**Kick-off: rack-moving robot for railway parts depots**

The state railway stores heavy spares on four-legged racks, which crews now haul with tugs through aisles shared with people. It is tendering for autonomous mobile robots that drive under a rack, lift it and carry it away. We plan for 200 a year. This is a middle-priced product: price and ease of repair both score.

**Load and racks**
- Payload is 2,000 kg, its centre up to 80 mm off the middle and 1.0 m above the floor.
- Rack undersides are 430 mm above the floor. The legs stand 1,500 mm clear in both directions.
- The feet must be at least 20 mm off the floor within 6 s.
- Aisles are too narrow for a rack to swing, so the robot must turn on the spot beneath it while the rack keeps its heading.
- Rack adapters are pinned through four 14 mm holes on a 960 x 560 mm rectangle.
- Each rack has a code tag under its middle, and the floor has code tags along the routes.

**Driving**
- At least 1.2 m/s laden, stopping within 1.5 m.
- Indoor sealed concrete with a friction of 0.5 and joint steps up to 4 mm.
- 48 V, to suit the depots' chargers. Six hours between charges at an average 300 W.
- Robot under 400 kg, for the mezzanine lifts. IP20.

**People and upkeep**
- Safety to ISO 3691-4, with a stop button at each end.
- Depot fitters must change a battery or a wheel drive without removing the load face. Neither may weigh more than 25 kg.

Our shop cuts, bends, machines, welds and paints. Regular suppliers cast, forge, extrude, mould, form and print, cut and harden gears, and build circuit boards. Standard drives, bearings and controls can be bought.

# The design

**What two tonnes at one metre asks for**

1. **Loads.** Robot and rack weigh about 2,300 kg, or 22.6 kN. The load's offset can point any way, because the rack turns relative to the robot. I allow 0.8 m/s²: from 1.2 m/s that is 1.2²/(2 × 0.8) = 0.9 m plus reaction. With 2 % rolling resistance the thrust is 2,300 × 0.8 + 450 = 2.3 kN.

2. **Height.** The deck is at 304 mm and a central hump at 360. The load face stands at 398 lowered and 458 raised. That leaves 32 mm to drive under a rack and lifts its feet about 27 mm.

**Grip with and without a rack**

3. **Wheels.** Two driven wheels stand at mid-length, in line with the lift axis, with a castor near each corner. The robot so turns about the rack's middle. Two steered drive units would also do this, but need two more motors, drives and safe encoders.

4. **Suspension.** Sprung drive wheels lose. At a friction of 0.5 they need 2.3/0.5 = 4.6 kN, but the empty robot weighs only 2.9 kN and would be lifted off its castors. Instead, each drive wheel shares a rocker with a rear castor, and the front castors share a pivoted beam. The frame stands on three pins and grip grows with the load.
   - With its castors trailing by 25 mm, the beam carries 195/605 = 32 %. Of the rest, the drive wheels take 265/460, which is about 40 % of the total or 9 kN.
   - The rocker pins lie 195 mm behind the axle. With the load 80 mm back, the front stays down up to 9.81 × 115/855 = 1.3 m/s².
   - Stops allow 2.5° at the rockers, or 8.5 mm at the wheel.

5. **Wheel drive.** Each wheel has a 1.5 kW braked servo and a 30:1 hub reducer inside its rim. Starting needs 2.3 kN × 0.145 m/2 = 167 N m against 300 peak; cruising needs 33 against 135 rated. The 290 x 70 tyre is polyurethane of 95 Shore A on an aluminium rim. The drives can reach 1.5 m/s, from which a stop takes 1.4 m plus reaction and leaves next to nothing of the 1.5 m allowed. With the lift raised, the controller must therefore hold them to 1.2 m/s and stop the robot if it passes 1.3, which takes 1.3²/(2 × 0.8) = 1.1 m plus reaction.

6. **Rockers and beam.** A rocker is a welded S355 box 29 mm wide: a 12 mm plate, a 12 mm core and a 5 mm web. I estimate 190 to 280 MPa under 6.6 kN with 4 kN sideways, still to be tested. Repeated stresses of that size can crack welds, so their fatigue life has to be worked out before release, and the box made wider if it falls short. The beam is a 70 x 50 x 6 hollow section. In a stop with the load forward it carries (2,000 × 275 + 300 × 195 + 0.08 × 2,000 × 855)/605 = 1,230 kg, so 615 kg on each 1,100 kg castor.

**Sixty millimetres, straight up**

7. **Three ball screws.** A scissor with its arms at 10° would need 20.7/tan 10° = 117 kN along the floor. Three 32 x 10 screws on a 200 mm radius push directly. At rest the worst one takes 60 % of the rack, about 12 kN; a 0.8 m/s² stop adds 4.3 kN. The screws are rated at 47.1 kN. Two 30 mm guide posts in bronze bushes take side loads and give the end stops.

8. **One motor.** A central 150-tooth gear turns all three screws, so they can't get out of step. A 750 W servo drives the screws through it, at 32:1 overall. It gives 36 kN for the 20.7 kN of rack and moving parts, at 15.6 mm/s. The load turns the motor back with 20,700 × 0.01/(2π × 32) = 1.0 N m, and its brake holds 3.2.

9. **Base.** The screws stand in a ribbed aluminium base, routed from 100 mm plate. It rests on three M12 studs between spherical washers, so a welded frame that isn't flat can't twist it.

**Turning the robot under the rack**

10. **Slewing ring above the lift.** Below it, the lift's motor and the rack camera would turn too and need slip rings. A 400 W servo through 500:1 gives 570 N m. A 1.6 m square rack has about 850 kg m²; reaching 8°/s in one second takes 120 N m plus ring friction.

11. **Load plate.** It is 1,125 x 700 mm in 6061, 30 mm thick over the ring and 15 at its edge: about 45 kg, against 130 in steel. A 370 mm opening lets the carrier's camera read the rack's tag. A second camera reads the floor through the hollow hub of the central gear.

**Seeing, stopping and power**

12. **Safety.** A front safety lidar, an ultrasonic sensor, two contact edges, two stop buttons and safe encoders feed a safety controller. Only the contact edge guards the rear, so reversing is held to 0.1 m/s. Even so, a carried 1.6 m rack overhangs the 1.21 m robot by about 0.2 m at each end and reaches a person before the edge does. Before release, safety lidars must scan all round below 200 mm; their room, the shadows of the rack's legs and the added price have to be worked out.

13. **Power.** A 48 V, 40 Ah lithium iron phosphate pack gives 125 A; all four drives at their ratings and the logic take 108 A. A brake chopper takes braking energy that the pack can't.

14. **Cables.** Long runs lie in ducts on the side walls. Loops of slack serve the rockers and the carrier, and rubber strips line the openings that cables pass in keels and front wall.

**Making 200 a year**

- Frame, rockers: mostly laser-cut S355, welded. Pivot holes are reamed, and reducer seats milled, after welding.
- Lift base, carrier, load plate: routed 6061 with drilling jigs.
- Housings, sleeves, the central gear's hub: turned 6061. Pins and guide posts: 42CrMo4, hardened and ground.
- Gears: hobbed 42CrMo4; the small ones are hardened.
- Shells: ABS sheet, routed, bent hot or vacuum-formed, which avoids large moulds.
- Tyres, four lenses and three switch pockets per robot: moulded. Button panel: printed in nylon powder.
- Bought: motors, reducers, screws, bearings, slewing ring, castors, battery, controls.

**Assembly and service**

1. Weld, drill, ream and coat the frame; fit drives and power parts.
2. Build the lift on a bench and set it on its studs.
3. Pin in the rockers and beam, push in the wheel drives from the side, and fit the wheels.
4. Fit the lift motor, tray, lidar and harness.
5. Add the carrier with its ring and turning drive, then the front shell and load plate.
6. Slide in the battery from the rear; fit the charging port, rear shell and hub caps. Calibrate and load-test.

The battery comes out after the rear deck, shell and port. A wheel drive comes out sideways after both decks, both shells and the wheel. The load plate stays on for both, raised to let the front deck pass over the lidar.

**Against the brief**

| Target | Verdict |
|---|---|
| 2,000 kg, 80 mm off, 1.0 m high | Drives, castors and screws meet it; fatigue of the rockers' welds to be worked out; rocker strength to be tested at full load |
| Under 430 mm racks | Met: 398 mm |
| Feet 20 mm up in 6 s | Met: about 27 mm; full stroke 3.8 s |
| Turn between legs 1,500 mm apart | Room met: 1,318 mm circle; swivelling the loaded castors from rest to be tested |
| Rack keeps its heading | Met by the turntable; ring friction to be tested |
| Adapter holes, code tags | Holes met; reading the tags from 60 to 80 mm to be tested |
| 1.2 m/s, stop in 1.5 m | Met by calculation: 0.9 m from 1.2 m/s, to which the controller must hold the laden robot, leaves 0.6/1.2 = 0.5 s for reaction |
| Friction of 0.5 | Met with a centred load, which needs 2.3/9 = 0.26; to be tested with the load off to one side |
| 4 mm steps | Missed when starting against one with the load forward; otherwise to be tested. The hub caps clear the floor by only about 5 mm. The design counts on 0.3 m/s or more at a step. Starting with the front castors against one and the load forward takes about 9.9 × 22/58.5 = 3.7 kN plus rolling resistance, more than the drive wheels can grip with (0.5 × 7.3); larger front castors have to be worked out |
| 48 V | Met |
| Six hours at 300 W | Missed: charging to 95 % and parking at 10 % leaves 1,920 × 0.85/300 = 5.4 h. Before release the battery must grow to 60 Ah, which worn to 80 % still gives 2,880 × 0.85 × 0.8/300 = 6.5 h, in two packs of about 22 × 30/40 = 16.5 kg. Their bay must grow by half, towards the contactors and the deck; a new place for the contactors and the precharge unit has to be worked out |
| Under 400 kg | Met: estimated at 300 to 345 kg, and 11 more with 60 Ah; to be weighed |
| IP20 | To be tested |
| ISO 3691-4 | Missed: the lidar looks above the 304 mm deck, and the ultrasonic sensor doesn't cover the full width close up |
| Stop button at each end | Met |
| Service, 25 kg | Met: battery 22 kg, or two of about 16.5 at 60 Ah; wheel drive about 14 kg |
| Middle price | Not costed; parts and labour have to be priced before we tender |

Two estimates need the suppliers' agreement. The slewing ring's seat bends about 0.3 mm under load, or 0.6 if the rack bears only at the corner holes. The screws' housings tilt by up to 0.5 mrad. If a supplier refuses, the carrier and load plate, or the lift base, must be made stiffer.

The model doesn't yet have the changes needed before release: it still has the single front lidar, the 125 mm front castors, the 40 Ah battery in its smaller bay, and no lower speed limit for the laden robot.

design.py (build123d, millimetres) builds the pieces and their assembly, and ends with product, the parts list, where each made piece names the folder of its shop programs. Its other words: bodies: what moves as one, the first standing still; joins: how the copies of a body hold; joints: a tree, each at 0 in the pose drawn; stops: copies that meet at the end of a range; couples: gears, screws, belts and cables; rolls: how it runs on the floor; cables: drawn only; order: each copy with the way it comes from, and how far; show: about six seconds of the product at work; along: threaded on before the wire is fixed; carries: the load of its use; yearly: how many are made in a year; spec: the ratings, loads, sizes and flows of such a product; drives: what moves each axis; tools: tool points with their payload. Part 1 of 4:

FILE: design.py
"""Under-rack lifting mobile robot for 2000 kg. The front is at -y; the lift stands 10 mm above its lowest place."""

import functools
import math
import re

from build123d import *


SIDES = (1, -1)  # left, right

# ---- Body
HALF_W, HALF_L = 400, 588
BOW_R, CORNER_R = 1500, 110  # the bowed ends and their corners
SEAM = 5  # half the gap between the front and rear shells
SKIRT_T, SKIRT_Z, SKIRT_TOP = 4, 45, 300
FASCIA_T, FASCIA_LAP, SILL_ANGLE = 3, 12, 23.2
WINDOW_Z, WINDOW_TOP, WINDOW_ANGLE, WINDOW_R = 77, 265, 23, 12  # the fascia shows from this angle round each corner
TAB_TOP, TAB_FOOT, TAB_Z = 98, 48, 186  # the tongue in the middle of each end: half widths, lower edge
LEDGE_T, FOOT_LEDGE, HEAD_LEDGE, LEDGE_END = 8, 50, 28, 165
DECK_T, DECK_TOP = 4, 304
HUMP_X, HUMP_Y, HUMP_NOSE, HUMP_TOP, HUMP_SLOPE = 368, 138, 488, 360, 22
HUMP_CORNER_R, HUMP_NOSE_R, HUMP_EDGE_R = 40, 100, 6
ARCH_R, ARCH_BORE, ARCH_T, ARCH_LAND, ARCH_SLOPE = 173, 124, 12, 1.5, 30
BARREL_RISE = 12  # degrees by which the wheel arch rises from the ring to the hump
CAP_R, CAP_T, CAP_X, CAP_EDGE_R, CAP_SCREW_R = 139, 6, 415, 3, 40
EDGE_Z, EDGE_H, EDGE_T, EDGE_END, EDGE_CAP = 51, 26, 16, 255, 45  # contact edge
EDGE_LEAD, EDGE_LEAD_HOLE = (-280, 65), 8  # y, z
LIGHT_Z, LIGHT_H, LIGHT_ANGLE = 174, 168, 66  # corner light: middle, height, the way it faces
LIGHT_SPAN, BAR_END = (-45, 52), -14  # across the light: its window, and the end of its bright bar
LENS_T, LENS_LAP, RIB_H, RIB_W, RIB_PITCH, RIBS = 2.5, 7, 2, 14, 33, 5
PANEL_X, PANEL_Z = 168, 231  # button panel on one side, stop button on the other
PANEL_SIZE, PANEL_DEPTH, BUTTON_PITCH = (144, 62, 30), 4, 41  # width, height, corner radius
POCKET_SIZE, POCKET_DEPTH = (116, 64, 16), 20
INSERT_T, INSERT_LAP, SWITCH_HOLE = 3, 7, 22.3  # switch hole to IEC 60947-5-1
INSERT_WALL, INSERT_WAIST, INSERT_DRAFT = 2.8, 5.5, 1.5
MICROPHONE, RANGE_EYE = (-263, 240, 12), (-90, 137, 18)  # x, z, diameter
DECK_SCREWS = [(346, -470), (-346, -470), (382, -185), (-382, -185)]
SKIRT_SCREWS = [(356, -190), (-356, -190), (356, -305), (-356, -305), (78, -541), (-78, -541)]
LIDAR_Y, LIDAR_R, LIDAR_Z, LIDAR_TOP = -528, 42, 250, 359

# ---- Load plate
PLATE_W, PLATE_L, PLATE_R, OPENING_R = 700, 1125, 80, 185
MAT_Z, MAT_T, PLATE_EDGE = 405, 3, 15
PLATE_T, FIELD, FIELD_R = 30, [(325, 260), (240, 440)], 40  # the thick field on the underside, by its corners in one quarter
PLATE_Z = MAT_Z - PLATE_T
PLATE_BOLT_R, PLATE_BOLTS, PLATE_POCKET, PLATE_POCKET_DEPTH = 270, 8, 38, 7
RACK_HOLES, RACK_HOLE, RACK_POCKET = (560, 960), 14, 32
LABEL_Y, LABEL_SIZE, LABEL_T = -488, (116, 62), 0.5

# ---- Wheels
AXLE_Z = 145  # also the tyre's radius
TYRE_X, TYRE_W, RIM_R = 318, 70, 125
REDUCER_FLANGE, REDUCER_END, DRUM_R, RIM_BOLT_R, RIM_WEB = 35, 77, 80, 90, 15  # hub reducer, out from the rocker
SPIGOT_R, REDUCER_BOLT_R, FLANGE_T, WHEEL_RATIO = 72, 88, 12, 30  # the motor passes through the spigot's seat
# Servo motors: flange, spigot, bolt circle, screw, length, shaft, shaft length
WHEEL_MOTOR = (100, 95, 115, 8, 190, 19, 35)
LIFT_MOTOR = (80, 70, 90, 6, 150, 19, 35)
TURN_MOTOR = (60, 50, 70, 5, 130, 14, 30)

# ---- Frame and suspension
FLOOR_Z, FLOOR_T, FLOOR_INSET = 30, 5, 34
FLOOR_TOP = FLOOR_Z + FLOOR_T
WALL_T, WALL_X, WALL_TOP, WALL_FRONT = 8, 258, 245, -320  # side walls: inner face, top, front end
FRONT_Y, TRAY_Z = -285, 210  # inner face of the front wall; its top and that of the keels
KEEL_X, KEEL_END, BRACE_Z, RIB_X, RIB_TOP, RIB_END = 40, -500, 195, 166, 120, 500
KEEL_WINDOW_AT, KEEL_WINDOW, CABLE_SLOT, CABLE_SLOT_Z = (-356, 100), (56, 100, 16), (124, 20), 180
SEAT_W, SEAT_H, SEAT_L, SEAT_Y, SEAT_EDGE = 30, 20, 200, 108, 13  # a flat bar beside each ball screw; its stud stands so far from its edge
SEAT_WAY, WELD_ROOM = 16, 5  # the floor's hole under each stud, for drill and tap; the gap between walls and lift base
MOTOR_WINDOW, SOCKET_NOTCH = (124, 134, 12), (50, 74, 6)  # in the side walls; the notch reaches so far above the axle
FLOOR_EYE, FLOOR_PLUG = 60, 50  # holes for the floor camera and for the lock nuts' spanner
# The rockers' pivots put 40 % of the weight on the drive wheels. They are also the frame's rear tipping line: with 2000 kg,
# 100 mm back and 1.2 m high, the front stays down up to 1.15 m/s2; beyond that the rockers land on their stops.
PIVOT_Y, PIN_D, FORK_GAP, HUB_D, HUB_L, SHIM_T = 195, 25, 66, 44, 60.5, 1
HUB_SEAT, KEEPER_DROP = HUB_D + 0.2, 20  # the hub's seat; under each pin, the screw whose head keeps it from turning
BUSH_D, BUSH_L, BUSH_FLANGE, BUSH_WALL = 28, 21.5, 35, 1.5
ARM_T, ROCKER_X, ROCKER_R, ROCKER_DROP = 12, 296, 100, 44
ROCKER_HEEL, ROCKER_KNEE, ARM_END = 116, 335, 45  # the heel clears the stop rail and the knee the castor; arms end so far past its axis
BOX_LAND, BOX_RIM, HORN_R = 5, 12, 3  # a rocker's box: the step for each weld, the width of its core, the tips of its web
ROCKER_CORE_X = ROCKER_X - ARM_T
ROCKER_WEB_X = ROCKER_CORE_X - FLOOR_T
STOP_REACH, STOP_GAP, STOP_LAND = 72, 3.2, 15  # the rail under a rocker: half length, gap at its ends, sloped stop faces
LASER_PLAY, COPE = 0.6, 6  # in cut slots that take a piece; corners cut off to clear a weld
WEB_GAP, WEB_TOP, HALVING_Z, CHEEK_TOP = 58, 95, 65, 177  # the rail is halved into the two webs beside each pivot
BEAM_Y, BEAM_Z, BEAM_PLAY, EAR_Z = -435, 160, 2, 170
BEAM_H, BEAM_W, BEAM_WALL, BEAM_R, BEAM_SLANT = 70, 50, 6, 12, 26  # cold-formed hollow section; its lower half runs out at 45 degrees
CASTOR_X, CASTOR_Y, CASTOR_H, CASTOR_TRAIL, CASTOR_ROOM = 283, 435, 155, 25, 103
CASTOR_R, CASTOR_W, CASTOR_BLADE = 62.5, 40, 14
CASTOR_PLATE, CASTOR_HOLES = (135, 110, 8), (105, 80)  # top plate to EN 12532
PAD, PAD_T, PAD_TONGUE, SLOT_PLAY, SLOT_R = (140, 114), 10, 38, 0.3, 4  # a front pad's tongue lies in a slot of the beam
ARM_Z = CASTOR_H + PAD_T  # lower edge of rockers and beam at the castors
CHEEK_X = WALL_X + WALL_T + FORK_GAP
CASTORS = [(CASTOR_X, CASTOR_Y), (-CASTOR_X, CASTOR_Y), (CASTOR_X, BEAM_Y), (-CASTOR_X, BEAM_Y)]
REAR_Y = PIVOT_Y + WEB_GAP / 2  # inner face of the rear wall, in line with the rear webs
WEB_YS = (PIVOT_Y - WEB_GAP / 2, REAR_Y + WALL_T)  # rear faces of the webs
CHEEK_L = WEB_GAP + 2 * (WALL_T + COPE)

# ---- Lift
LIFT_DOWN, LIFT_UP, LEAD, LIFT_RATIO = 10, 50, 10, 16
PILOT_PLAY, BEARING_GRIP = 0.14, 0.04  # on the diameter: spigots in routed seats, outer rings in their bores
BASE_Z, BASE_LEVELS = 60, (5, 20, 60, 100)  # underside; heights of its skin, pads, bosses and ribs
BASE_SKIN, BASE_T, BOSS_T, BASE_H = BASE_LEVELS
BASE_TOP, BOSS_TOP = BASE_Z + BASE_T, BASE_Z + BOSS_T
# The base's terraces and the pocket round the sun hub, each by the corners of its left half
BASE_PADS = [(25, -280), (60, -215), (203, -215), (203, -70), (92, -70), (92, 28), (120, 56), (215, 56), (253, 84), (253, 132), (205, 170), (110, 170), (64, 219)]
BASE_BOSSES = [*BASE_PADS[:2], (110, -160), (203, -122), BASE_PADS[3], (150, -70), (92, -100), *BASE_PADS[5:12], (66, 131)]
BASE_RIBS = [(76, 62), (76, -175), (92, -175), BASE_PADS[5], (126, 62), (126, 124), (149, 147), (205, 147), *BASE_BOSSES[-3:]]
BASE_POCKET, BASE_CORNER_R = [(45, -145), (76, -115), (76, 62)], (10, 4)  # inside and outside corners
STUD_D, STUD_END, STUD_L, STUD_THREAD, STUD_NUT = 12, 15, 90, 30, (18, 10.8)  # DIN 939 stud and ISO 4032 nut
SWIVEL_D, SWIVEL_H, SWIVEL_R, SWIVEL_POCKET = 24, 8, 17, 28  # a pair of DIN 6319 washers, its ball's radius, and its room under the base
SEAT_TOP = FLOOR_TOP + SEAT_H
SWIVEL_SUNK = SEAT_TOP + SWIVEL_H - BASE_Z
LIFT_MODULE, SUN_TEETH, GEAR_TEETH, PINION_TEETH, BACKLASH = 2, 150, 50, 25, 0.15
COLUMN_R = LIFT_MODULE * (SUN_TEETH + GEAR_TEETH) / 2
PINION_Y = LIFT_MODULE * (SUN_TEETH + PINION_TEETH) / 2
SCREW_ANGLES, GUIDE_ANGLES = (30, 150, 270), (330, 210)
GEAR_Z, GEAR_W, SUN_Z, SUN_W, PINION_L = 44, 14, 45, 12, 22
SHAFT_D, KEY_W, KEY_SHAFT, KEY_HUB = 20, 6, 3.5, 2.8  # DIN 6885 key 6 x 6
CONE_D, CONE_T, CUP_T = 47, 15.25, 12  # taper roller bearing 30204
SEAL_D, SEAL_W, SEAL_LEAD = 30, 7, 1.4  # lip seal to DIN 3760, and the chamfer of the shaft that enters it
SEAL_TAPER = 3  # the length of that chamfer where the shaft enters against the lip
SCREW_END, CONE_Z, SHOULDER_Z, THREAD_D, THREAD_Z, THREAD_TOP, LOCK_NUT_H = 32.5, 68, 122, 32, 132, 307, 9.6
HOUSING_D, HOUSING_FLANGE, HOUSING_T, HOUSING_BOLT_R, HOUSING_LAND = 62, 88, 10, 38, 41
HOUSING_TOP = SHOULDER_Z + CONE_Z - BASE_Z
NIPPLE_D, NIPPLE_DEPTH, GREASE_WAY, GREASE_GROOVE = 6, 8, 5, (32, 3.15)  # tapped for DIN 71412; the groove is in a guide bush
GREASE_Z, HOUSING_GROOVE = (CONE_Z + SHOULDER_Z) / 2, (59, 8)  # grease comes through the base into a groove round each housing
COLUMN_CAP_H, COLUMN_CAP_GRIP = 10, 0.3
COLUMN_BORE = 47  # in the carrier, for a sleeve's spigot and its cap
VENT_D, VENT_Z, SLEEVE_SPIGOT = 3, 100, 6  # a sleeve breathes through its side, under the carrier
NUT_D, NUT_L, NUT_FLANGE, NUT_T, NUT_BOLT_R, NUT_ANGLES = 50, 90, 80, 12, 32.5, (0, 45, 135, 180, 225, 315)  # ball nut 32 x 10, DIN 69051
SLEEVE_L, SLEEVE_NECK, GUIDE_D, GUIDE_L, POST_FOOT, STOP_D, STOP_T = 136, 42, 30, 50, 44, 38, 10
SUN_BEARING, SUN_HUB_D, SUN_HUB_T, SUN_BOLT_R = (80, 100, 10), 86, 8, 52  # thin-section bearing 61816
SUN_FLANGE, SUN_GROOVE = 120, (76.5, 2.65)  # groove for a DIN 471 circlip 80 x 2.5
ANGLE_Z, ANGLE_REACH, ANGLE_SPIGOT, ANGLE_BOLTS = 125, 70, 60, (96, 56)  # right-angle reducer: input axis, motor face
ANGLE_SEAT, REDUCER_SEAT = ANGLE_SPIGOT + 0.1, 2 * SPIGOT_R + 0.1  # milled seats for the bought spigots
CARRIER_Z, CARRIER_T, CARRIER_R, LUG_R = 311, 25, 308, 62
CARRIER_TOP = CARRIER_Z + CARRIER_T
NUT_Z = CARRIER_Z - SLEEVE_L  # the faces on which the sleeves stand
POST_TOP = NUT_Z + GUIDE_L + LIFT_UP
# The stroke switches mark the last 6 mm at each end: the lower finds a bush's flange, the upper loses it. Their nuts set the gap.
SWITCH_AT, SWITCH_HEIGHTS, SWITCH_GAP = (173, -165), (159, 207), 2

# ---- Turntable
TURN_MODULE, RING_TEETH, TURN_TEETH, TURN_RATIO = 3, 200, 20, 50
TURN_Y = -TURN_MODULE * (RING_TEETH + TURN_TEETH) / 2
RING_BORE_R, RACE_R, RING_R, RING_BOLT_R, RING_BOLTS = 234, 257, 290, 244, 12
INNER_H, OUTER_H, RING_TEETH_W = 38, 32, 20
REGISTER = (RING_BORE_R - PILOT_PLAY / 2, RACE_R + 1, 2)  # the groove in which the inner ring stands: radii, depth
PLATE_SEAT = (RACE_R - 1, RING_R + PILOT_PLAY / 2, 2)  # the groove with which the load plate lies on the outer ring
MOUNT_T, MOUNT_SCREWS = 5, [(54, -14), (-54, -14), (66, 16), (-66, 16)]
TURN_REDUCER_D, TURN_REDUCER_L, TURN_SPIGOT, TURN_BOLT_R, TURN_OPENING = 80, 110, 50, 35, 86
TURN_PINION_Z, TURN_PINION_W = 343, 22
LUG_ANGLE = math.degrees(math.acos((CARRIER_R - LUG_R) / -TURN_Y))
GUARD_T, GUARD_H, GUARD_ROOM, GUARD_SEAM, GUARD_DROP = 1.5, 83, 8, 0.5, 7  # its screws lie so far under the carrier's top
GUARD_ANGLES, GUARD_LUG_SCREW = (-25, 25, 75), 50  # screws round the disc, and on the straight from the lug
ZERO_AT, ZERO_FLAG_H = (283, 300), 6  # radius and angle of the zero switch; its flag is a screw's head under the ring
WELL_R, WELL_H, WELL_T, WELL_DRAFT, WELL_SCREW_R, WELL_HOLE = 176, 33, 2.2, 5, 120, 88
CAMERA_D, CAMERA_FLANGE, CAMERA_HOLE, CAMERA_SCREWS = 52, 84, 58, [(36, 0), (-36, 0)]

# ---- Electrics
TRAY_T, TRAY_FRONT = 4, -495
TRAY_TOP = TRAY_Z + TRAY_T
TRAY_SCREWS = [(150, FRONT_Y - WALL_T / 2), (-150, FRONT_Y - WALL_T / 2), (KEEL_X + WALL_T / 2, -486), (-KEEL_X - WALL_T / 2, -486)]
BRACKET_T, BEND_R = 4, 5
BATTERY, BATTERY_Y, BATTERY_Z, BATTERY_SCREWS = (320, 190, 200), 405, 47, (2 * RIB_X + WALL_T, 80)
BATTERY_SOCKET = (30, 22, 22)  # on its rear face, by x and z
BATTERY_SOCKETS = {"plus": (120, 190), "minus": (-120, 190), "charge": (-60, 225), "CAN": (-120, 225), "enable": (60, 225)}
DRIVE_SCREWS, DRIVE_Z, WHEEL_DRIVE_Y, FRONT_DRIVE_X = (138, 80), 120, -240, 150
DRIVE_H, DRIVE_ROW, DRIVE_SOCKET = 36, 38, (20, 16, 16)  # the sockets stand in a row on its face
DRIVE_SOCKETS = {"motor": -48, "encoder": -24, "supply": 0, "control": 24, "CAN": 48}
SHELL_PLUG, SHELL_PLUG_Z = (44, 66, 22), 208
DUCT, DUCT_SCREWS = (40, 25, 420), (-175, -25, 175)
PORT_Y, PORT_Z, PORT_W, PORT_H, PORT_SCREWS, PORT_FEET = 522, 130, 100, 56, (116, 40), [(40, 21), (-40, 21)]
LIDAR_FOOT, LIDAR_STEP, LIDAR_FEET, LIDAR_SCREWS = -425, -478, [(20, -442), (-20, -442)], (56, 40)
SWITCH_FEET = [(12, -26), (-12, -26)]
BOARD_AT, BOARD_SIZE, BOARD_SCREWS, BOARD_T, BOARD_POST = (104, -400), (96, 120), (86, 110), 1.6, 8
LAMP_SIZE, LAMP_DEPTH, LAMP_SCREWS = (56, 150), 20, [(0, -66), (0, 66)]
LAMP_PLUG, PLUG_H = (0, 50), 7
BOARD_PLUGS = {
    "signals": (-36, 28), "computer": (-36, 0),
    "zero switch": (-20, 50), "low switch": (0, 50), "high switch": (20, 50),
    "front shell": (-20, -50), "inlet": (0, -50),
    "rear shell": (36, 30), "safety": (36, -10),
}
# Posts to which the loops of the lift are tied: standing on the tray, hanging from the carrier
TIE_POST, TIES_STANDING, TIES_CARRIER = 50, [(90.5, -297), (-85, -299)], [(-46, -39)]
STRIP_T, STRIP_W = 1.5, 10  # lines the windows that cables pass
ANTENNAS = [(232, -476), (-232, -476)]
# Boxes with feet: place, pitch of their M4 screws, thickness of the feet
BOXES = {
    "Computer": ((-152, -385, TRAY_TOP), (178, 100), 3),
    "Safety controller": ((207, -385, TRAY_TOP), (60, 118), 3),
    "Converter": ((112, -464, FLOOR_TOP), (70, 124), 3),
    "Speaker": ((-125, -470, FLOOR_TOP), (66, 66), 3),
    "Contactor": ((30, 270, FLOOR_TOP), (68, 0), 3),
    "Precharge unit": ((-115, 275, FLOOR_TOP), (62, 0), 3),
    "Main fuse": ((216, 283, FLOOR_TOP), (0, 64), 3),
    "Distribution block": ((-216, 290, FLOOR_TOP), (0, 92), 3),
    "Brake chopper": ((-294, 301, FLOOR_TOP), (80, 0), 3),
    "Inertial unit": ((-162, -188, BASE_TOP), (52, 0), 3),
}
CONTACTOR_X = 54
COMPUTER_SOCKETS = {
    "rack camera": (60, 70), "floor camera": (36, 70), "CAN out": (12, 70), "CAN in": (-36, 70),
    "signals": (89, 14), "supply": (89, -8), "lidar": (89, -30),
    "left antenna": (60, -70), "speaker": (20, -70), "right antenna": (-20, -70), "microphone": (-60, -70),
}

# ---- Fasteners
CLEAR = {3: 3.4, 4: 4.5, 5: 5.5, 6: 6.6, 8: 9, 10: 11, 12: 13.5}
PITCH = {3: 0.5, 4: 0.7, 5: 0.8, 6: 1, 8: 1.25, 10: 1.5, 12: 1.75}
TAPPED = {4: 12, 5: 15, 6: 20, 8: 20, 10: 26}  # depth of blind holes
SINK = {4: 8.96, 5: 11.2, 6: 13.44}
CAP_HEAD = {4: 7, 5: 8.5, 6: 10, 8: 13, 10: 16}
KEY_SIZE = {3: 2.5, 4: 3, 5: 4, 6: 5, 8: 6, 10: 8}
DOWEL_D, DOWEL_L, DOWEL_HOLE, DOWEL_SLIP = 8, 24, 14, 8.6  # ISO 2338, pressed in by half; depth of blind holes; the hole that slips over it
INSERT_HOLE, FOOT_POST, LEAD_IN, RELIEF, COUNTERBORE = 6, 10, 0.5, (2, 0.3), (14, 8.5)

CORNER_X = HALF_W - CORNER_R
BOW_Y = BOW_R - HALF_L  # centre of the front bow
BOW_ANGLE = math.degrees(math.asin(CORNER_X / (BOW_R - CORNER_R)))
CORNER_Y = math.sqrt((BOW_R - CORNER_R) ** 2 - CORNER_X**2) - BOW_Y
LOW = (Align.CENTER, Align.CENTER, Align.MIN)
HIGH = (Align.CENTER, Align.CENTER, Align.MAX)
TURNED = Rot(0, 0, 180)


# ---- Outlines and places that several pieces share
def polar(r, angle):
    return r * math.cos(math.radians(angle)), r * math.sin(math.radians(angle))


def circle_of(r, count, start=0):
    return [polar(r, start + 360 * k / count) for k in range(count)]


def corners(w, h):
    return [(x * w / 2, y * h / 2) for y in (-1, 1) for x in (-1, 1)]


def section(*points):
    """Half the section of a round piece, as (radius, z)."""
    return Plane.XZ * Face(Wire.make_polygon(points))


def relief(r, z, way):
    """The undercut of a ground diameter, from its shoulder at z along it."""
    return [(r - RELIEF[1], z), (r - RELIEF[1], z + way * RELIEF[0]), (r, z + way * RELIEF[0])]


@functools.cache
def plan(inset, end=0):
    """The front half of the body from above, inset from the skirt's outer face, as far back as y = -end."""
    x, r = HALF_W - inset, CORNER_R - inset
    dx, dy = polar(r, BOW_ANGLE - 90)
    with BuildSketch() as half:
        with BuildLine():
            Polyline((-x, -CORNER_Y), (-x, -end), (x, -end), (x, -CORNER_Y))
            RadiusArc((x, -CORNER_Y), (CORNER_X + dx, dy - CORNER_Y), r)
            RadiusArc((CORNER_X + dx, dy - CORNER_Y), (-CORNER_X - dx, dy - CORNER_Y), BOW_R - inset)
            RadiusArc((-CORNER_X - dx, dy - CORNER_Y), (-x, -CORNER_Y), r)
        make_face()
    return half.sketch


def band(outer, inner, end=SEAM):
    return plan(outer, end) - plan(inner)


def front_sector(angle):
    """All that lies ahead of a radial line in each front corner."""
    dx, dy = polar(2 * CORNER_R, -angle)
    side = [(CORNER_X, -CORNER_Y), (CORNER_X + dx, dy - CORNER_Y), (CORNER_X + dx, -2 * HALF_L)]
    return Face(Wire.make_polygon([(-x, y) for x, y in side] + side[::-1]))


def on_bow(x, z, inset=SKIRT_T):
    """A plane that touches the bowed front at x, z and faces outward."""
    dx, dy = polar(1, math.degrees(math.asin(x / (BOW_R - inset))) - 90)
    return Plane((x, BOW_Y + dy * (BOW_R - inset), z), x_dir=(-dy, dx, 0), z_dir=(dx, dy, 0))


def on_corner(side, inset=SKIRT_T):
    """The same in the middle of a corner light; its x runs towards the middle of the front."""
    dx, dy = polar(1, -LIGHT_ANGLE)
    r = CORNER_R - inset
    return Plane((side * (CORNER_X + r * dx), r * dy - CORNER_Y, LIGHT_Z), x_dir=(side * dy, -dx, 0), z_dir=(side * dx, dy, 0))


def light_angle(across, inset):
    """The angle round the corner of a place across the light."""
    return LIGHT_ANGLE + math.degrees(math.asin(across / (CORNER_R - inset)))


def wall(outer, inner):
    """A slice of the front half between two insets, from the floor to the deck."""
    return extrude(band(outer, inner), SKIRT_TOP, dir=(0, 0, 1), mode=Mode.PRIVATE)


def rims(part, radii, z=None):
    """The edges of a part's bores of these radii, on both faces or at one height."""
    return part.edges().filter_by(GeomType.CIRCLE).filter_by(lambda e: e.is_closed and any(abs(e.radius - r) < 0.01 for r in radii) and (z is None or abs(e.arc_center.Z - z) < 0.01))


def dowel_hole(d):
    """A blind hole with the drill's point; its mouth is z = 0."""
    with BuildPart() as hole:
        revolve(section((0, 0), (d / 2, 0), (d / 2, -DOWEL_HOLE), (0, -DOWEL_HOLE - 0.3 * d)), Axis.Z)
    return hole.part


def guard_outline(grow=0):
    """The carrier from above: a disc, drawn out to the front round the turntable's pinion."""
    dx, dy = polar(1, LUG_ANGLE - 90)
    big, small = CARRIER_R + grow, LUG_R + grow
    a, b = (big * dx, big * dy), (small * dx, small * dy + TURN_Y)
    with BuildSketch() as outline:
        with BuildLine():
            ThreePointArc(a, (0, big), (-a[0], a[1]))
            Line((-a[0], a[1]), (-b[0], b[1]))
            ThreePointArc((-b[0], b[1]), (0, TURN_Y - small), b)
            Line(b, a)
        make_face()
    return outline.sketch


# ---- Shells
def make_skirt():
    with BuildPart() as skirt:
        extrude(Pos(Z=SKIRT_Z) * band(0, SKIRT_T), SKIRT_TOP - SKIRT_Z, dir=(0, 0, 1))
        with BuildPart(mode=Mode.SUBTRACT):  # window for the fascia, round the tongue
            extrude(front_sector(WINDOW_ANGLE), WINDOW_TOP, dir=(0, 0, 1))
            with BuildSketch(Plane.XZ):
                Polygon((-TAB_FOOT, TAB_Z), (TAB_FOOT, TAB_Z), (TAB_TOP, WINDOW_TOP), (-TAB_TOP, WINDOW_TOP), align=None)
            extrude(amount=2 * HALF_L, mode=Mode.SUBTRACT)
        across = skirt.edges().filter_by(GeomType.LINE).filter_by(lambda e: e.length < 2 * SKIRT_T)
        fillet(across.filter_by_position(Axis.Z, TAB_Z - 1, WINDOW_TOP + 1), WINDOW_R)
        with BuildSketch(Plane.YZ):  # wheel openings
            with Locations((0, AXLE_Z)):
                Circle(ARCH_BORE)
        extrude(amount=HALF_W, both=True, mode=Mode.SUBTRACT)
        with Locations(Location((HALF_W, *EDGE_LEAD), (0, 90, 0))):  # for the contact edge's lead
            Hole(EDGE_LEAD_HOLE / 2, 2 * SKIRT_T)
    return skirt.part


def make_sill():
    """Closes the skirt's window behind the contact edge."""
    with BuildPart() as sill:
        extrude(Pos(Z=SKIRT_Z) * (band(0, SKIRT_T) & front_sector(SILL_ANGLE)), WINDOW_Z - SKIRT_Z, dir=(0, 0, 1))
    return sill.part


def fascia(openings):
    """The dark panel behind a skirt's window; openings are (x, z, width, height, corner radius)."""
    with BuildPart() as panel:
        sheet = band(SKIRT_T, SKIRT_T + FASCIA_T) & front_sector(WINDOW_ANGLE - math.degrees(FASCIA_LAP / CORNER_R))
        extrude(Pos(Z=WINDOW_Z - FASCIA_LAP) * sheet, WINDOW_TOP - WINDOW_Z + 2 * FASCIA_LAP, dir=(0, 0, 1))
        for side in (1, -1):  # light windows, their ends square to the sheet; open to the top behind the skirt
            start = polar(2 * CORNER_R, -light_angle(LIGHT_SPAN[0], SKIRT_T))
            end = on_bow(light_end(), 0)
            tips = [(CORNER_X, -CORNER_Y), (CORNER_X + start[0], start[1] - CORNER_Y), *[tuple(end.origin + end.z_dir * d)[:2] for d in (CORNER_R, -CORNER_R / 2)]]
            window = Face(Wire.make_polygon([(side * x, y, LIGHT_Z - LIGHT_H / 2) for x, y in tips]))
            extrude(window, SKIRT_TOP, dir=(0, 0, 1), mode=Mode.SUBTRACT)
        for x, z, w, h, r in openings:
            with BuildSketch(on_bow(x, z)):
                RectangleRounded(w, h, r) if 2 * r < h else Circle(r)
            extrude(amount=4 * FASCIA_T, both=True, mode=Mode.SUBTRACT)
    return panel.part


def light_end():
    """The x at which a light's window ends on the bow."""
    light = on_corner(1)
    return (light.origin + light.x_dir * LIGHT_SPAN[1] - light.z_dir * LIGHT_SPAN[1] * math.tan(math.radians(90 - BOW_ANGLE - LIGHT_ANGLE))).X


FRONT_OPENINGS = [(-PANEL_X, PANEL_Z, *PANEL_SIZE), (PANEL_X, PANEL_Z, *POCKET_SIZE), *[(x, z, d, d, d / 2) for x, z, d in (MICROPHONE, RANGE_EYE)]]
REAR_OPENINGS = [(-PANEL_X, PANEL_Z, *POCKET_SIZE), (PANEL_X, PANEL_Z, *POCKET_SIZE), (0, PORT_Z, PORT_W + 4, PORT_H + 4, 10)]


def make_front_fascia():
    return fascia(FRONT_OPENINGS)


def make_rear_fascia():
    return fascia(REAR_OPENINGS)


def make_foot_ledge():
    with BuildPart() as ledge:
        with BuildSketch() as outline:
            add(plan(SKIRT_T, LEDGE_END))
            with BuildSketch(mode=Mode.SUBTRACT):
                add(plan(SKIRT_T + FOOT_LEDGE))
                with Locations(*CASTORS[2:]):
                    Circle(CASTOR_ROOM)
        extrude(amount=LEDGE_T)
        with Locations(*SKIRT_SCREWS):
            Hole(CLEAR[5] / 2)
    return ledge.part


def make_head_ledge():
    inner = HALF_W - SKIRT_T - HEAD_LEDGE
    with BuildPart() as ledge:
        with BuildSketch() as outline:
            add(plan(SKIRT_T, LEDGE_END))
            with BuildSketch(mode=Mode.SUBTRACT) as room:  # cut across the corners, to carry the deck's screws
                Polygon((inner, 0), (-inner, 0), (-inner, -410), (-230, -538), (-100, -554), (100, -554), (230, -538), (inner, -410), align=None)
                with Locations((0, LIDAR_Y)):
                    Circle(LIDAR_R + 4)
                fillet(room.vertices().filter_by_position(Axis.Y, -HALF_L, -LEDGE_END), 20)
        extrude(amount=LEDGE_T)
        with Locations(*DECK_SCREWS):
            Hole(INSERT_HOLE / 2)
    return ledge.part


@functools.cache
def deck_form(inset):
    """The whole deck with its hump and wheel arches as a solid, inset from the outer face; with inset DECK_T it is the forming tool."""
    slope, top = math.radians(HUMP_SLOPE), DECK_TOP - inset
    with BuildPart() as form:
        with Locations((0, 0, top)):
            Box(2 * HALF_W + 60, 2 * HALF_L + 60, 20, align=HIGH)
        with BuildSketch(Plane.XY.offset(top)) as foot:
            Polygon((HUMP_X, -HUMP_Y), (HUMP_X, HUMP_Y), (0, HUMP_NOSE), (-HUMP_X, HUMP_Y), (-HUMP_X, -HUMP_Y), (0, -HUMP_NOSE), align=None)
            fillet(foot.vertices().filter_by_position(Axis.X, -1, 1), HUMP_NOSE_R)
            fillet(foot.vertices().filter_by(lambda v: abs(v.X) > HUMP_X - 1), HUMP_CORNER_R)
            if inset:
                offset(amount=inset * (math.tan(slope) - 1 / math.cos(slope)))
        extrude(amount=HUMP_TOP - DECK_TOP, taper=HUMP_SLOPE)
        fillet(form.faces().sort_by(Axis.Z)[-1].edges(), HUMP_EDGE_R + DECK_T - inset)
        rise, r = math.tan(math.radians(BARREL_RISE)), ARCH_R - inset / math.cos(math.radians(BARREL_RISE))
        with BuildPart():
            for side in (1, -1):
                with Locations(Location((side * (HALF_W + 20), 0, AXLE_Z), (0, -side * 90, 0))):
                    Cone(r - 20 * rise, r + 60 * rise, 80, align=LOW, rotation=(0, 0, 90))
            split(bisect_by=Plane.XY.offset(top - 10))
    return form.part


def deck_outline(front):
    """A deck from above, open round the carrier's guard and, in front, the lidar."""
    with BuildSketch() as outline:
        add(plan(0, SEAM))
        if front:
            add(guard_outline(GUARD_ROOM), mode=Mode.SUBTRACT)
            with Locations((0, LIDAR_Y)):
                Circle(LIDAR_R + 2, mode=Mode.SUBTRACT)
        else:
            Circle(CARRIER_R + GUARD_ROOM, mode=Mode.SUBTRACT)
    return outline.sketch


def deck(front):
    with BuildPart() as cover:
        add(deck_form(0))
        add(deck_form(DECK_T), mode=Mode.SUBTRACT)
        extrude(Pos(Z=SKIRT_TOP) * deck_outline(front), HUMP_TOP, dir=(0, 0, 1), mode=Mode.INTERSECT)
        with Locations(*DECK_SCREWS):
            Hole(CLEAR[5] / 2, 2 * HUMP_TOP)
    return cover.part


def make_front_deck():
    return deck(True)


def make_rear_deck():
    return deck(False)


def arch(side):
    """Half of the raised ring round a wheel; z is outward, y upward."""
    run = (ARCH_T - ARCH_LAND) / math.tan(math.radians(ARCH_SLOPE))
    with BuildPart() as ring:
        revolve(section((ARCH_BORE, 0), (ARCH_R, 0), (ARCH_R, ARCH_LAND), (ARCH_R - run, ARCH_T), (ARCH_BORE, ARCH_T)), Axis.Z)
        with Locations((side * (SEAM + ARCH_R), SKIRT_Z - AXLE_Z + ARCH_R)):
            Box(2 * ARCH_R, 2 * ARCH_R, 4 * ARCH_T, mode=Mode.INTERSECT)
    return ring.part


def make_left_arch():
    return arch(-1)


def make_right_arch():
    return arch(1)


def make_hub_cap():
    with BuildPart() as cap:
        Cylinder(CAP_R, CAP_T, align=LOW)
        fillet(cap.edges().sort_by(Axis.Z)[-1], CAP_EDGE_R)
        with Locations(*[(x, y, CAP_T) for x, y in circle_of(CAP_SCREW_R, 3)]):
            CounterSinkHole(CLEAR[4] / 2, SINK[4] / 2, counter_sink_angle=90)
    return cap.part


def lens_layer(outer, inner):
    return on_corner(1).to_local_coords(wall(outer, inner))


def make_lens():
    """A curved pane behind the fascia with a bright bar and five ribs; z is outward."""
    back = SKIRT_T + FASCIA_T
    (left, right), h = LIGHT_SPAN, LIGHT_H - 4
    with BuildPart() as lens:
        with BuildPart():
            add(lens_layer(back, back + LENS_T))
            with Locations(((left + right) / 2, 0)):
                Box(right - left + 2 * LENS_LAP, LIGHT_H + 2 * FASCIA_LAP, 60, mode=Mode.INTERSECT)
        with BuildPart():
            with BuildSketch():
                with Locations(((left + 3 + BAR_END) / 2, 0)):
                    RectangleRounded(BAR_END - left - 3, h, 5)
                with Locations(((BAR_END + right) / 2, 0)):
                    with GridLocations(0, RIB_PITCH, 1, RIBS):
                        SlotOverall(right - BAR_END - 6, RIB_W)
            extrude(amount=-30)
            add(lens_layer(back - RIB_H, back), mode=Mode.INTERSECT)
        with BuildPart():  # posts for the lamp board
            with BuildSketch(Plane.XY.offset(-LAMP_DEPTH)):
                with Locations(*LAMP_SCREWS):
                    Circle(3)
            extrude(amount=LAMP_DEPTH - FASCIA_T - LENS_T / 2, taper=-1)
        with Locations(*[(x, y, -LAMP_DEPTH) for x, y in LAMP_SCREWS]):
            Cone(1.2, 1.05, LAMP_DEPTH - FASCIA_T - 1, align=LOW, mode=Mode.SUBTRACT)
    return lens.part


def panel_insert(size, depth, holes):
    """A tray that fills an opening of the fascia from behind; z is outward."""
    w, h, r = size
    back = SKIRT_T + FASCIA_T
    with BuildPart() as tray:
        with BuildSketch():
            RectangleRounded(w + 2 * INSERT_LAP, h + 2 * INSERT_LAP, r + INSERT_LAP)
        extrude(amount=-4 * back)
        add(on_bow(0, PANEL_Z).to_local_coords(wall(back, back + INSERT_T)), mode=Mode.INTERSECT)  # the flange follows the bow
        with BuildSketch(Plane.XY.offset(-INSERT_WAIST)) as waist:
            RectangleRounded(w - 0.8, h - 0.8, r - 0.4)
        extrude(amount=INSERT_WAIST, taper=INSERT_DRAFT)
        extrude(waist.sketch, INSERT_WAIST - depth - INSERT_T, taper=INSERT_DRAFT)
        with BuildSketch():
            RectangleRounded(w - 0.8 - 2 * INSERT_WALL, h - 0.8 - 2 * INSERT_WALL, r - 0.4 - INSERT_WALL)
        extrude(amount=-depth, taper=INSERT_DRAFT, mode=Mode.SUBTRACT)
        fillet(tray.faces().filter_by(Plane.XY).sort_by(Axis.Z)[1].edges(), INSERT_T / 2)
        with Locations(*[(x, 0) for x in holes]):
            Hole(SWITCH_HOLE / 2)
    return tray.part


def make_button_panel():
    return panel_insert(PANEL_SIZE, PANEL_DEPTH, (-BUTTON_PITCH, 0, BUTTON_PITCH))


def make_switch_pocket():
    return panel_insert(POCKET_SIZE, POCKET_DEPTH, (0,))


def make_contact_edge():
    """Bought: a hollow rubber switching strip with a plug block at each end; drawn solid."""
    with BuildPart() as edge:
        extrude(Pos(Z=EDGE_Z) * band(-EDGE_T, 0, EDGE_END + EDGE_CAP), EDGE_H, dir=(0, 0, 1))
        lips = [e for face in edge.faces().filter_by(Axis.Z) for e in face.edges() if e.length > 2 * EDGE_T and not plan(-1).face().is_inside((e @ 0.5) - Vector(0, 0, (e @ 0.5).Z))]
        fillet(lips, 9)
        with BuildPart() as ends:
            with Locations(*[(side * (HALF_W + EDGE_T / 2), -EDGE_END - EDGE_CAP / 2 - 1, EDGE_Z + EDGE_H / 2 - 3) for side in (1, -1)]):
                Box(EDGE_T, EDGE_CAP + 2, EDGE_H + 6)
            chamfer(ends.edges().filter_by(lambda e: abs(e.center().X) > HALF_W + EDGE_T - 1), 5)
    return edge.part


# ---- Load plate
PLATE_SCREWS, PLATE_DOWEL = circle_of(PLATE_BOLT_R, PLATE_BOLTS, 22.5), (PLATE_BOLT_R, 0)


def plate_blank(pocket, rack_hole):
    with BuildSketch() as blank:
        RectangleRounded(PLATE_W, PLATE_L, PLATE_R)
        Circle(OPENING_R, mode=Mode.SUBTRACT)
        with Locations(*PLATE_SCREWS):
            Circle(pocket / 2, mode=Mode.SUBTRACT)
        with Locations(*corners(*RACK_HOLES)):
            Circle(rack_hole / 2, mode=Mode.SUBTRACT)
    return blank.sketch


def plate_field():
    half = FIELD + [(-x, y) for x, y in FIELD[::-1]]
    with BuildSketch() as field:
        Polygon(*half, *[(-x, -y) for x, y in half], align=None)
        fillet(field.vertices(), FIELD_R)
    return field.sketch


def make_load_plate():
    """Its thick field is the slewing ring's upper seat: a groove centres it on the ring, and a dowel lets it fit one way only."""
    with BuildPart() as plate:
        extrude(plate_blank(CLEAR[10], RACK_HOLE), PLATE_T)
        with BuildSketch():
            Rectangle(2 * PLATE_W, 2 * PLATE_L)
            add(plate_field(), mode=Mode.SUBTRACT)
        extrude(amount=PLATE_T - PLATE_EDGE, mode=Mode.SUBTRACT)
        with BuildSketch():
            Circle(PLATE_SEAT[1])
            Circle(PLATE_SEAT[0], mode=Mode.SUBTRACT)
        extrude(amount=PLATE_SEAT[2], mode=Mode.SUBTRACT)
        chamfer(rims(plate, [PLATE_SEAT[1]], 0), LEAD_IN)
        add(Pos(*PLATE_DOWEL, PLATE_SEAT[2]) * Rot(X=180) * dowel_hole(DOWEL_SLIP), mode=Mode.SUBTRACT)
        with Locations(*[(x, y, PLATE_T) for x, y in PLATE_SCREWS]):
            CounterBoreHole(CLEAR[10] / 2, PLATE_POCKET / 2, PLATE_POCKET_DEPTH)
    return plate.part


def make_mat():
    with BuildPart() as mat:
        extrude(plate_blank(PLATE_POCKET, RACK_POCKET), MAT_T)
        with BuildSketch():
            with Locations((0, LABEL_Y)):
                RectangleRounded(*LABEL_SIZE, 5)
        extrude(amount=MAT_T, mode=Mode.SUBTRACT)
    return mat.part


def make_label_plate():
    with BuildPart() as label:
        with BuildSketch():
            RectangleRounded(LABEL_SIZE[0] - 2, LABEL_SIZE[1] - 2, 4)
        extrude(amount=LABEL_T)
    return label.part


def make_well():
    """A formed tub under the plate's opening; it stays with the carrier."""
    with BuildPart() as well:
        add(well_form(0))
        add(well_form(WELL_T), mode=Mode.SUBTRACT)
        Cylinder(2 * WELL_R, WELL_H, align=LOW, mode=Mode.INTERSECT)
        Hole(WELL_HOLE / 2)
        with Locations(*circle_of(WELL_SCREW_R, 3, 30)):
            Hole(CLEAR[4] / 2)
    return well.part


def well_form(inset):
    """The tub as a solid, inset from its outer face and run on past its rim; with inset WELL_T it is the forming tool."""
    draft = math.radians(WELL_DRAFT)
    r, top = WELL_R - inset / math.cos(draft), WELL_H + 6
    with BuildPart() as form:
        revolve(section((0, inset), (r + inset * math.tan(draft), inset), (r + top * math.tan(draft), top), (0, top)), Axis.Z)
        fillet(form.edges().filter_by(GeomType.CIRCLE).sort_by(Axis.Z)[0], 8 - inset)
    return form.part


# ---- Frame: a weldment of plates, each drawn in the robot's own lengths and heights
def edge_holes(places, top, d):
    """Tapped holes in the upper edge of a frame plate."""
    return [Location((u, top, WALL_T / 2), (-90, 0, 0)) * Cylinder(d / 2, TAPPED[d], align=HIGH, mode=Mode.PRIVATE) for u in places]


def box_screws(name):
    (x, y, z), pitch, foot = BOXES[name]
    shifts = (CONTACTOR_X, -CONTACTOR_X) if name == "Contactor" else (0,)
    return [(x + shift + dx, y + dy) for shift in shifts for dx, dy in feet(pitch)]


def feet(pitch):
    return corners(*pitch) if all(pitch) else [(way * pitch[0] / 2, way * pitch[1] / 2) for way in (-1, 1)]


def shifted(places, x, y):
    return [(x + u, y + v) for u, v in places]


FLOOR_BOXES = ("Converter", "Speaker", "Contactor", "Precharge unit", "Main fuse", "Distribution block", "Brake chopper")


def make_floor():
    with BuildPart() as floor:
        with BuildSketch() as outline:
            add([plan(FLOOR_INSET), TURNED * plan(FLOOR_INSET)])
            for x, y in CASTORS:  # open corners, in which the castors swivel
                with Locations((x + math.copysign(CASTOR_ROOM, x), y + math.copysign(CASTOR_ROOM, y))):
                    RectangleRounded(4 * CASTOR_ROOM, 4 * CASTOR_ROOM, CASTOR_ROOM, mode=Mode.SUBTRACT)
            with GridLocations(2 * (TYRE_X - 2 + TYRE_W), 0, 2, 1):
                RectangleRounded(2 * TYRE_W, 236, 10, mode=Mode.SUBTRACT)
            with GridLocations(2 * (ROCKER_CORE_X - 6 + TYRE_W), 0, 2, 1):  # room under the rockers' rings
                RectangleRounded(2 * TYRE_W, ROCKER_R, 10, mode=Mode.SUBTRACT)
            Circle(FLOOR_EYE / 2, mode=Mode.SUBTRACT)
            with Locations(*BASE_STUDS):
                Circle(SEAT_WAY / 2, mode=Mode.SUBTRACT)
            with Locations(*[polar(COLUMN_R, a) for a in SCREW_ANGLES]):
                Circle(FLOOR_PLUG / 2, mode=Mode.SUBTRACT)
            with Locations(BOXES["Speaker"][0][:2]):
                with GridLocations(12, 0, 5, 1):
                    SlotOverall(44, 6, rotation=90, mode=Mode.SUBTRACT)
            with Locations((0, BATTERY_Y)):  # the battery covers this window
                RectangleRounded(BATTERY[0] - 40, BATTERY[1] - 40, 20, mode=Mode.SUBTRACT)
        extrude(amount=FLOOR_T)
        with Locations(*SKIRT_SCREWS, *[(-x, -y) for x, y in SKIRT_SCREWS], *shifted(PORT_FEET, 0, PORT_Y)):
            Hole(2.5)
        with Locations(*[place for name in FLOOR_BOXES for place in box_screws(name)]):
            Hole(2)
    return floor.part


def make_side_wall():
    end = PIVOT_Y + CHEEK_L / 2
    with BuildPart() as side:
        with BuildSketch():
            Polygon((WALL_FRONT, FLOOR_TOP), (end, FLOOR_TOP), (end, WALL_TOP), (-232, WALL_TOP), (-267, TRAY_Z), (FRONT_Y - 20, TRAY_Z), (WALL_FRONT, BRACE_Z), align=None)
            with Locations((0, AXLE_Z)):  # the wheel motor swings in this window, and comes out through it with its sockets
                RectangleRounded(*MOTOR_WINDOW, mode=Mode.SUBTRACT)
                RectangleRounded(*SOCKET_NOTCH, align=(Align.CENTER, Align.MIN), mode=Mode.SUBTRACT)
            with Locations((-125, 160)):
                RectangleRounded(56, 104, 20, mode=Mode.SUBTRACT)
        extrude(amount=WALL_T)
        with Locations((PIVOT_Y, AXLE_Z)):
            Hole(PIN_D / 2)
        with Locations(*shifted(corners(*DRIVE_SCREWS), WHEEL_DRIVE_Y, DRIVE_Z)):
            Hole(2)
        add(edge_holes(DUCT_SCREWS, WALL_TOP, 4), mode=Mode.SUBTRACT)
    return side.part


def make_front_wall():
    with BuildPart() as front:
        with BuildSketch():
            with Locations((0, (FLOOR_TOP + TRAY_Z) / 2)):
                Rectangle(2 * WALL_X, TRAY_Z - FLOOR_TOP)
            with GridLocations(2 * FRONT_DRIVE_X, 0, 2, 1):
                with Locations((0, CABLE_SLOT_Z)):  # cable ways to the drives' sockets
                    SlotOverall(*CABLE_SLOT, mode=Mode.SUBTRACT)
                with Locations((0, DRIVE_Z)):
                    RectangleRounded(104, 64, 16, mode=Mode.SUBTRACT)
        extrude(amount=WALL_T)
        with Locations(*[place for side in SIDES for place in shifted(corners(*DRIVE_SCREWS), side * FRONT_DRIVE_X, DRIVE_Z)]):
            Hole(2)
        add(edge_holes([x for x, y in TRAY_SCREWS[:2]], TRAY_Z, 4), mode=Mode.SUBTRACT)
    return front.part


def make_cheek_web():
    """Two of them close a box under a rocker's pivot and stand up along its cheek; their corners clear the welds."""
    inner, top = WALL_X + WALL_T, CHEEK_TOP - COPE
    with BuildPart() as web:
        with BuildSketch() as outline:
            Polygon((inner, FLOOR_TOP), (CHEEK_X, FLOOR_TOP), (CHEEK_X, top), (CHEEK_X - 8, top), (CHEEK_X - 16, WEB_TOP), (inner, WEB_TOP), align=None)
            chamfer(outline.vertices().group_by(Axis.Y)[0], COPE)
            with Locations((ROCKER_X + ARM_T / 2, HALVING_Z)):  # takes the stop rail
                Rectangle(ARM_T + LASER_PLAY, WEB_TOP, align=(Align.CENTER, Align.MIN), mode=Mode.SUBTRACT)
        extrude(amount=WALL_T)
    return web.part


def make_rear_wall():
    with BuildPart() as rear:
        with BuildSketch():
            with Locations((0, (FLOOR_TOP + WALL_TOP) / 2)):
                Rectangle(2 * WALL_X, WALL_TOP - FLOOR_TOP)
            with Locations((0, 150)):
                RectangleRounded(280, 120, 25, mode=Mode.SUBTRACT)
                with GridLocations(2 * 212, 0, 2, 1):
                    RectangleRounded(44, 120, 20, mode=Mode.SUBTRACT)
        extrude(amount=WALL_T)
    return rear.part


def make_rocker_cheek():
    with BuildPart() as cheek:
        with BuildSketch() as outline:
            with Locations((PIVOT_Y, FLOOR_TOP)):
                Rectangle(CHEEK_L, CHEEK_TOP - FLOOR_TOP, align=(Align.CENTER, Align.MIN))
            fillet(outline.vertices().group_by(Axis.Y)[-1], COPE)
        extrude(amount=WALL_T)
        with Locations((PIVOT_Y, AXLE_Z)):
            Hole(PIN_D / 2)
        with Locations((PIVOT_Y, AXLE_Z - KEEPER_DROP)):
            Hole(3)
    return cheek.part


def make_keel():
    """The castor beam rocks in its notch, whose floor is the beam's stop; the notch's step sets the two cheeks apart."""
    rear = FRONT_Y - WALL_T
    with BuildPart() as keel:
        with BuildSketch():
            Polygon((KEEL_END, FLOOR_TOP), (rear, FLOOR_TOP), (rear, TRAY_Z), (KEEL_END, TRAY_Z), align=None)
            with Locations((BEAM_Y, BEAM_Z - BEAM_H / 2 - BEAM_PLAY)):
                RectangleRounded(BEAM_W + 8, TRAY_Z, 4, align=(Align.CENTER, Align.MIN), mode=Mode.SUBTRACT)
            with Locations((BEAM_Y, EAR_Z)):
                Rectangle(FORK_GAP + 2 * WALL_T + LASER_PLAY, TRAY_Z, align=(Align.CENTER, Align.MIN), mode=Mode.SUBTRACT)
            with Locations(KEEL_WINDOW_AT):  # for the turntable motor's loops and the cables that cross
                RectangleRounded(*KEEL_WINDOW, mode=Mode.SUBTRACT)
        extrude(amount=WALL_T)
        add(edge_holes([TRAY_SCREWS[2][1]], TRAY_Z, 4), mode=Mode.SUBTRACT)
    return keel.part


def make_keel_brace():
    """Takes the thrust of a keel's upper edge to the side wall, and ends in line with the beam's cheek. Its origin is the corner of keel and front wall."""
    reach, tip = WALL_X - KEEL_X - WALL_T, BEAM_Y + FORK_GAP / 2 - FRONT_Y + WALL_T
    with BuildPart() as brace:
        with BuildSketch():
            Polygon((0, tip), (10, tip), (75, -54), (reach, -12), (reach, 0), (0, 0), align=None)
        extrude(amount=FLOOR_T)
    return brace.part


def make_beam_cheek():
    """It stands on the floor and closes a box with the keels, in whose notches its two ears lie."""
    top = BRACE_Z + FLOOR_T
    with BuildPart() as cheek:
        with BuildSketch() as outline:
            with Locations((0, top)):
                Rectangle(2 * KEEL_X, top - FLOOR_TOP, align=(Align.CENTER, Align.MAX))
                Rectangle(2 * (KEEL_X + WALL_T), top - EAR_Z - LASER_PLAY / 3, align=(Align.CENTER, Align.MAX))
            chamfer(outline.vertices().group_by(Axis.Y)[0], COPE)
        extrude(amount=WALL_T)
        with Locations((0, BEAM_Z)):
            Hole(PIN_D / 2)
        with Locations((0, BEAM_Z - KEEPER_DROP)):
            Hole(3)
    return cheek.part

def make_battery_rib():
    """The battery slides in from the rear on its upper edge."""
    front = REAR_Y + WALL_T
    with BuildPart() as rib:
        with BuildSketch():
            Polygon((front, FLOOR_TOP), (RIB_END, FLOOR_TOP), (RIB_END, 80), (RIB_END - 40, RIB_TOP), (310, RIB_TOP), (front, 170), align=None)
            with Locations((385, 78)):
                SlotOverall(150, 40, mode=Mode.SUBTRACT)
        extrude(amount=WALL_T)
        add(edge_holes([BATTERY_Y + way * BATTERY_SCREWS[1] / 2 for way in (1, -1)], RIB_TOP, 5), mode=Mode.SUBTRACT)
    return rib.part


SEAT_STUD = (0, SEAT_W / 2 - SEAT_EDGE)


def make_seat_bar():
    """The lift stands on three points, so the bars needn't lie in one plane. One jig under the welded frame places all three threads."""
    with BuildPart() as bar:
        Box(SEAT_L, SEAT_W, SEAT_H, align=LOW)
        with Locations(SEAT_STUD):
            Hole(STUD_D / 2)
    return bar.part


def around(spots, places):
    return [tuple((spot * Pos(*place)).position)[:2] for spot in spots for place in places]


SEATS = [Location((WALL_X - SEAT_W / 2, SEAT_Y), 90), Location((SEAT_W / 2 - WALL_X, SEAT_Y), -90), Location((0, FRONT_Y + SEAT_W / 2))]
BASE_STUDS = around(SEATS, [SEAT_STUD])


def make_base_stud():
    """z = 0 is where its short thread ends."""
    with BuildPart() as stud:
        with Locations((0, 0, -STUD_END)):
            Cylinder(STUD_D / 2, STUD_END + STUD_L, align=LOW)
        chamfer(stud.edges().filter_by(GeomType.CIRCLE), 1)
    return stud.part


BALL_WASHER, SEAT_WASHER = (13, 4.6), (14.2, 5)  # bore and height
SWIVEL_CENTRE = SWIVEL_H - BALL_WASHER[1] + math.sqrt(SWIVEL_R**2 - BALL_WASHER[0] ** 2 / 4)


def make_ball_washer():
    """z = 0 is the underside of the seat washer in which it lies."""
    with BuildPart() as washer:
        Cylinder(SWIVEL_D / 2, SWIVEL_H, align=LOW)
        with Locations((0, 0, SWIVEL_CENTRE)):
            Sphere(SWIVEL_R, mode=Mode.INTERSECT)
        Hole(BALL_WASHER[0] / 2)
    return washer.part


def make_seat_washer():
    with BuildPart() as washer:
        Cylinder(SWIVEL_D / 2, SEAT_WASHER[1], align=LOW)
        with Locations((0, 0, SWIVEL_CENTRE)):  # its cone is drawn as the ball that lies in it
            Sphere(SWIVEL_R, mode=Mode.SUBTRACT)
        Hole(SEAT_WASHER[0] / 2)
    return washer.part


def make_floor_plug():
    r = FLOOR_PLUG / 2
    with BuildPart() as plug:
        barb = [(r, FLOOR_T), (r + 0.5, FLOOR_T), (r - 0.7, FLOOR_T + 2.5), (r - 1.5, FLOOR_T + 2.5)]
        revolve(section((0, -1.5), (r + 2, -1.5), (r + 3, 0), (r, 0), *barb, (r - 1.5, 0), (0, 0)), Axis.Z)
    return plug.part


def make_foam_ring():
    """The sun hub presses it by a third, which shuts the gears' room off from the camera's hole."""
    with BuildPart() as ring:
        Cylinder(SUN_BEARING[0] / 2 - 2, 3, align=LOW)
        Hole(FLOOR_EYE / 2)
    return ring.part


# ---- Suspension
REDUCER_SCREWS = circle_of(REDUCER_BOLT_R, 8, 22.5)


def rocker_outline(inset):
    """A rocker from the side, with its long edges set in; it ends on the castor's pad."""
    toe, end, low = CASTOR_Y - PAD[1] / 2, CASTOR_Y + ARM_END, AXLE_Z - ROCKER_DROP + inset
    under, over = shifted([polar(ROCKER_R - inset, a) for a in (-55, 85)], 0, AXLE_Z)
    with BuildSketch() as outline:
        belly = [under, (ROCKER_HEEL - inset / 3, low), (ROCKER_KNEE - inset / 2, low), (toe, CASTOR_H + inset / 2)]
        Polygon(*belly, (toe, ARM_Z), (end, ARM_Z), (end, ARM_Z + 28 - inset), (toe, ARM_Z + 48 - inset), over, align=None)
        with Locations((0, AXLE_Z)):
            Circle(ROCKER_R - inset)
    return outline.sketch


def make_rocker():
    """The outer plate of a welded box, which core and web close from the reducer to the castor's pad."""
    with BuildPart() as rocker:
        extrude(rocker_outline(0), ARM_T)
        with Locations((0, AXLE_Z)):
            Hole(REDUCER_SEAT / 2)
            with Locations(*REDUCER_SCREWS):
                Hole(CLEAR[8] / 2)
        with Locations((PIVOT_Y, AXLE_Z)):
            Hole(HUB_SEAT / 2)
        chamfer(rims(rocker, [REDUCER_SEAT / 2]), LEAD_IN)
    return rocker.part


def make_rocker_core():
    """A frame between rocker and web: the box's top, bottom and ends, a bulkhead round the hub, and the ring for the reducer's screws."""
    with BuildPart() as core:
        with BuildSketch():
            add(rocker_outline(BOX_LAND))
            split(bisect_by=Plane.YZ.offset(CASTOR_Y), keep=Keep.BOTTOM)
            with BuildSketch(mode=Mode.SUBTRACT):  # two rooms
                add(rocker_outline(BOX_LAND + BOX_RIM))
                split(bisect_by=Plane.YZ.offset(ROCKER_KNEE), keep=Keep.BOTTOM)
                with Locations((0, AXLE_Z)):
                    Circle(ROCKER_R + BOX_LAND, mode=Mode.SUBTRACT)
                with Locations((PIVOT_Y, AXLE_Z)):
                    Circle(HUB_D / 2 + BOX_RIM, mode=Mode.SUBTRACT)
                    Rectangle(BOX_RIM, 2 * ROCKER_R, mode=Mode.SUBTRACT)
                offset(amount=-BOX_LAND)
                offset(amount=BOX_LAND)
            with Locations((0, AXLE_Z)):
                Circle(ROCKER_R)
                Circle(2 * REDUCER_BOLT_R - ROCKER_R, mode=Mode.SUBTRACT)
        extrude(amount=ARM_T)
        with Locations((PIVOT_Y, AXLE_Z)):
            Hole((HUB_D + LASER_PLAY) / 2)
        with Locations(*shifted(REDUCER_SCREWS, 0, AXLE_Z)):
            Hole(4)
    return core.part


def make_rocker_web():
    """The box's inner plate, which ends in two horns round the core's ring and stands on the pad over the castor's axis."""
    with BuildPart() as web:
        with BuildSketch() as outline:
            add(rocker_outline(2 * BOX_LAND))
            with Locations((0, AXLE_Z)):
                Circle(ROCKER_R, mode=Mode.SUBTRACT)
            fillet(outline.vertices().sort_by(Axis.X)[:2], HORN_R)
        extrude(amount=FLOOR_T)
        with Locations((PIVOT_Y, AXLE_Z)):
            Hole(HUB_SEAT / 2)
            with GridLocations(2.5 * HUB_D, 0, 2, 1):  # vents
                Hole(WALL_T / 2)
    return web.part


BEAM_END, BEAM_NOTCH = CASTOR_X + ARM_END, CASTOR_X - PAD[0] / 2
BEAM_SLOT = BEAM_NOTCH - PAD_TONGUE - SLOT_R - 1


def make_castor_beam():
    """A box section, cut away over the castors and slotted for the pads' tongues."""
    low = BEAM_Z - BEAM_H / 2
    with BuildPart() as beam:
        with BuildSketch(Plane.YZ):
            with Locations((BEAM_Z, BEAM_W / 2)):
                RectangleRounded(BEAM_H, BEAM_W, BEAM_R)
                RectangleRounded(BEAM_H - 2 * BEAM_WALL, BEAM_W - 2 * BEAM_WALL, BEAM_R - BEAM_WALL, mode=Mode.SUBTRACT)
        extrude(amount=BEAM_END, both=True)
        with BuildSketch():
            with Locations((BEAM_END, ARM_Z)):
                RectangleRounded(2 * (BEAM_END - BEAM_SLOT), PAD_T + SLOT_PLAY, SLOT_R, align=(Align.CENTER, Align.MAX))
            Polygon((BEAM_NOTCH - BEAM_SLANT, low), (BEAM_END, low), (BEAM_END, ARM_Z), (BEAM_NOTCH, ARM_Z), (BEAM_NOTCH, low + BEAM_SLANT), align=None)
            mirror(about=Plane.YZ)
        extrude(amount=BEAM_W, mode=Mode.SUBTRACT)
        with Locations((0, BEAM_Z)):
            Hole(HUB_SEAT / 2)
    return beam.part


def make_castor_pad():
    with BuildPart() as pad:
        with BuildSketch():
            RectangleRounded(*PAD, 10)
        extrude(amount=PAD_T)
        with Locations(*corners(*CASTOR_HOLES)):
            Hole(CLEAR[10] / 2)
    return pad.part


def make_beam_pad():
    with BuildPart() as pad:
        add(make_castor_pad())
        with BuildSketch():
            with Locations((-PAD[0] / 2, 0)):
                RectangleRounded(2 * PAD_TONGUE, BEAM_W + 2 * COPE, 4)
        extrude(amount=PAD_T)
    return pad.part


def make_pivot_hub():
    with BuildPart() as hub:
        Cylinder(HUB_D / 2, HUB_L)
        Hole(BUSH_D / 2)
        chamfer(hub.edges().filter_by(GeomType.CIRCLE), 1)
    return hub.part


def make_pivot_bush():
    with BuildPart() as bush:
        r, outer, depth = PIN_D / 2, (BUSH_D + BEARING_GRIP) / 2, BUSH_WALL - BUSH_L
        revolve(section((r, depth), (BUSH_D / 2 - 0.4, depth), (outer, depth + 1), (outer, 0), (BUSH_FLANGE / 2, 0), (BUSH_FLANGE / 2, BUSH_WALL), (r + 1, BUSH_WALL), (r, 0.5)), Axis.Z)
    return bush.part
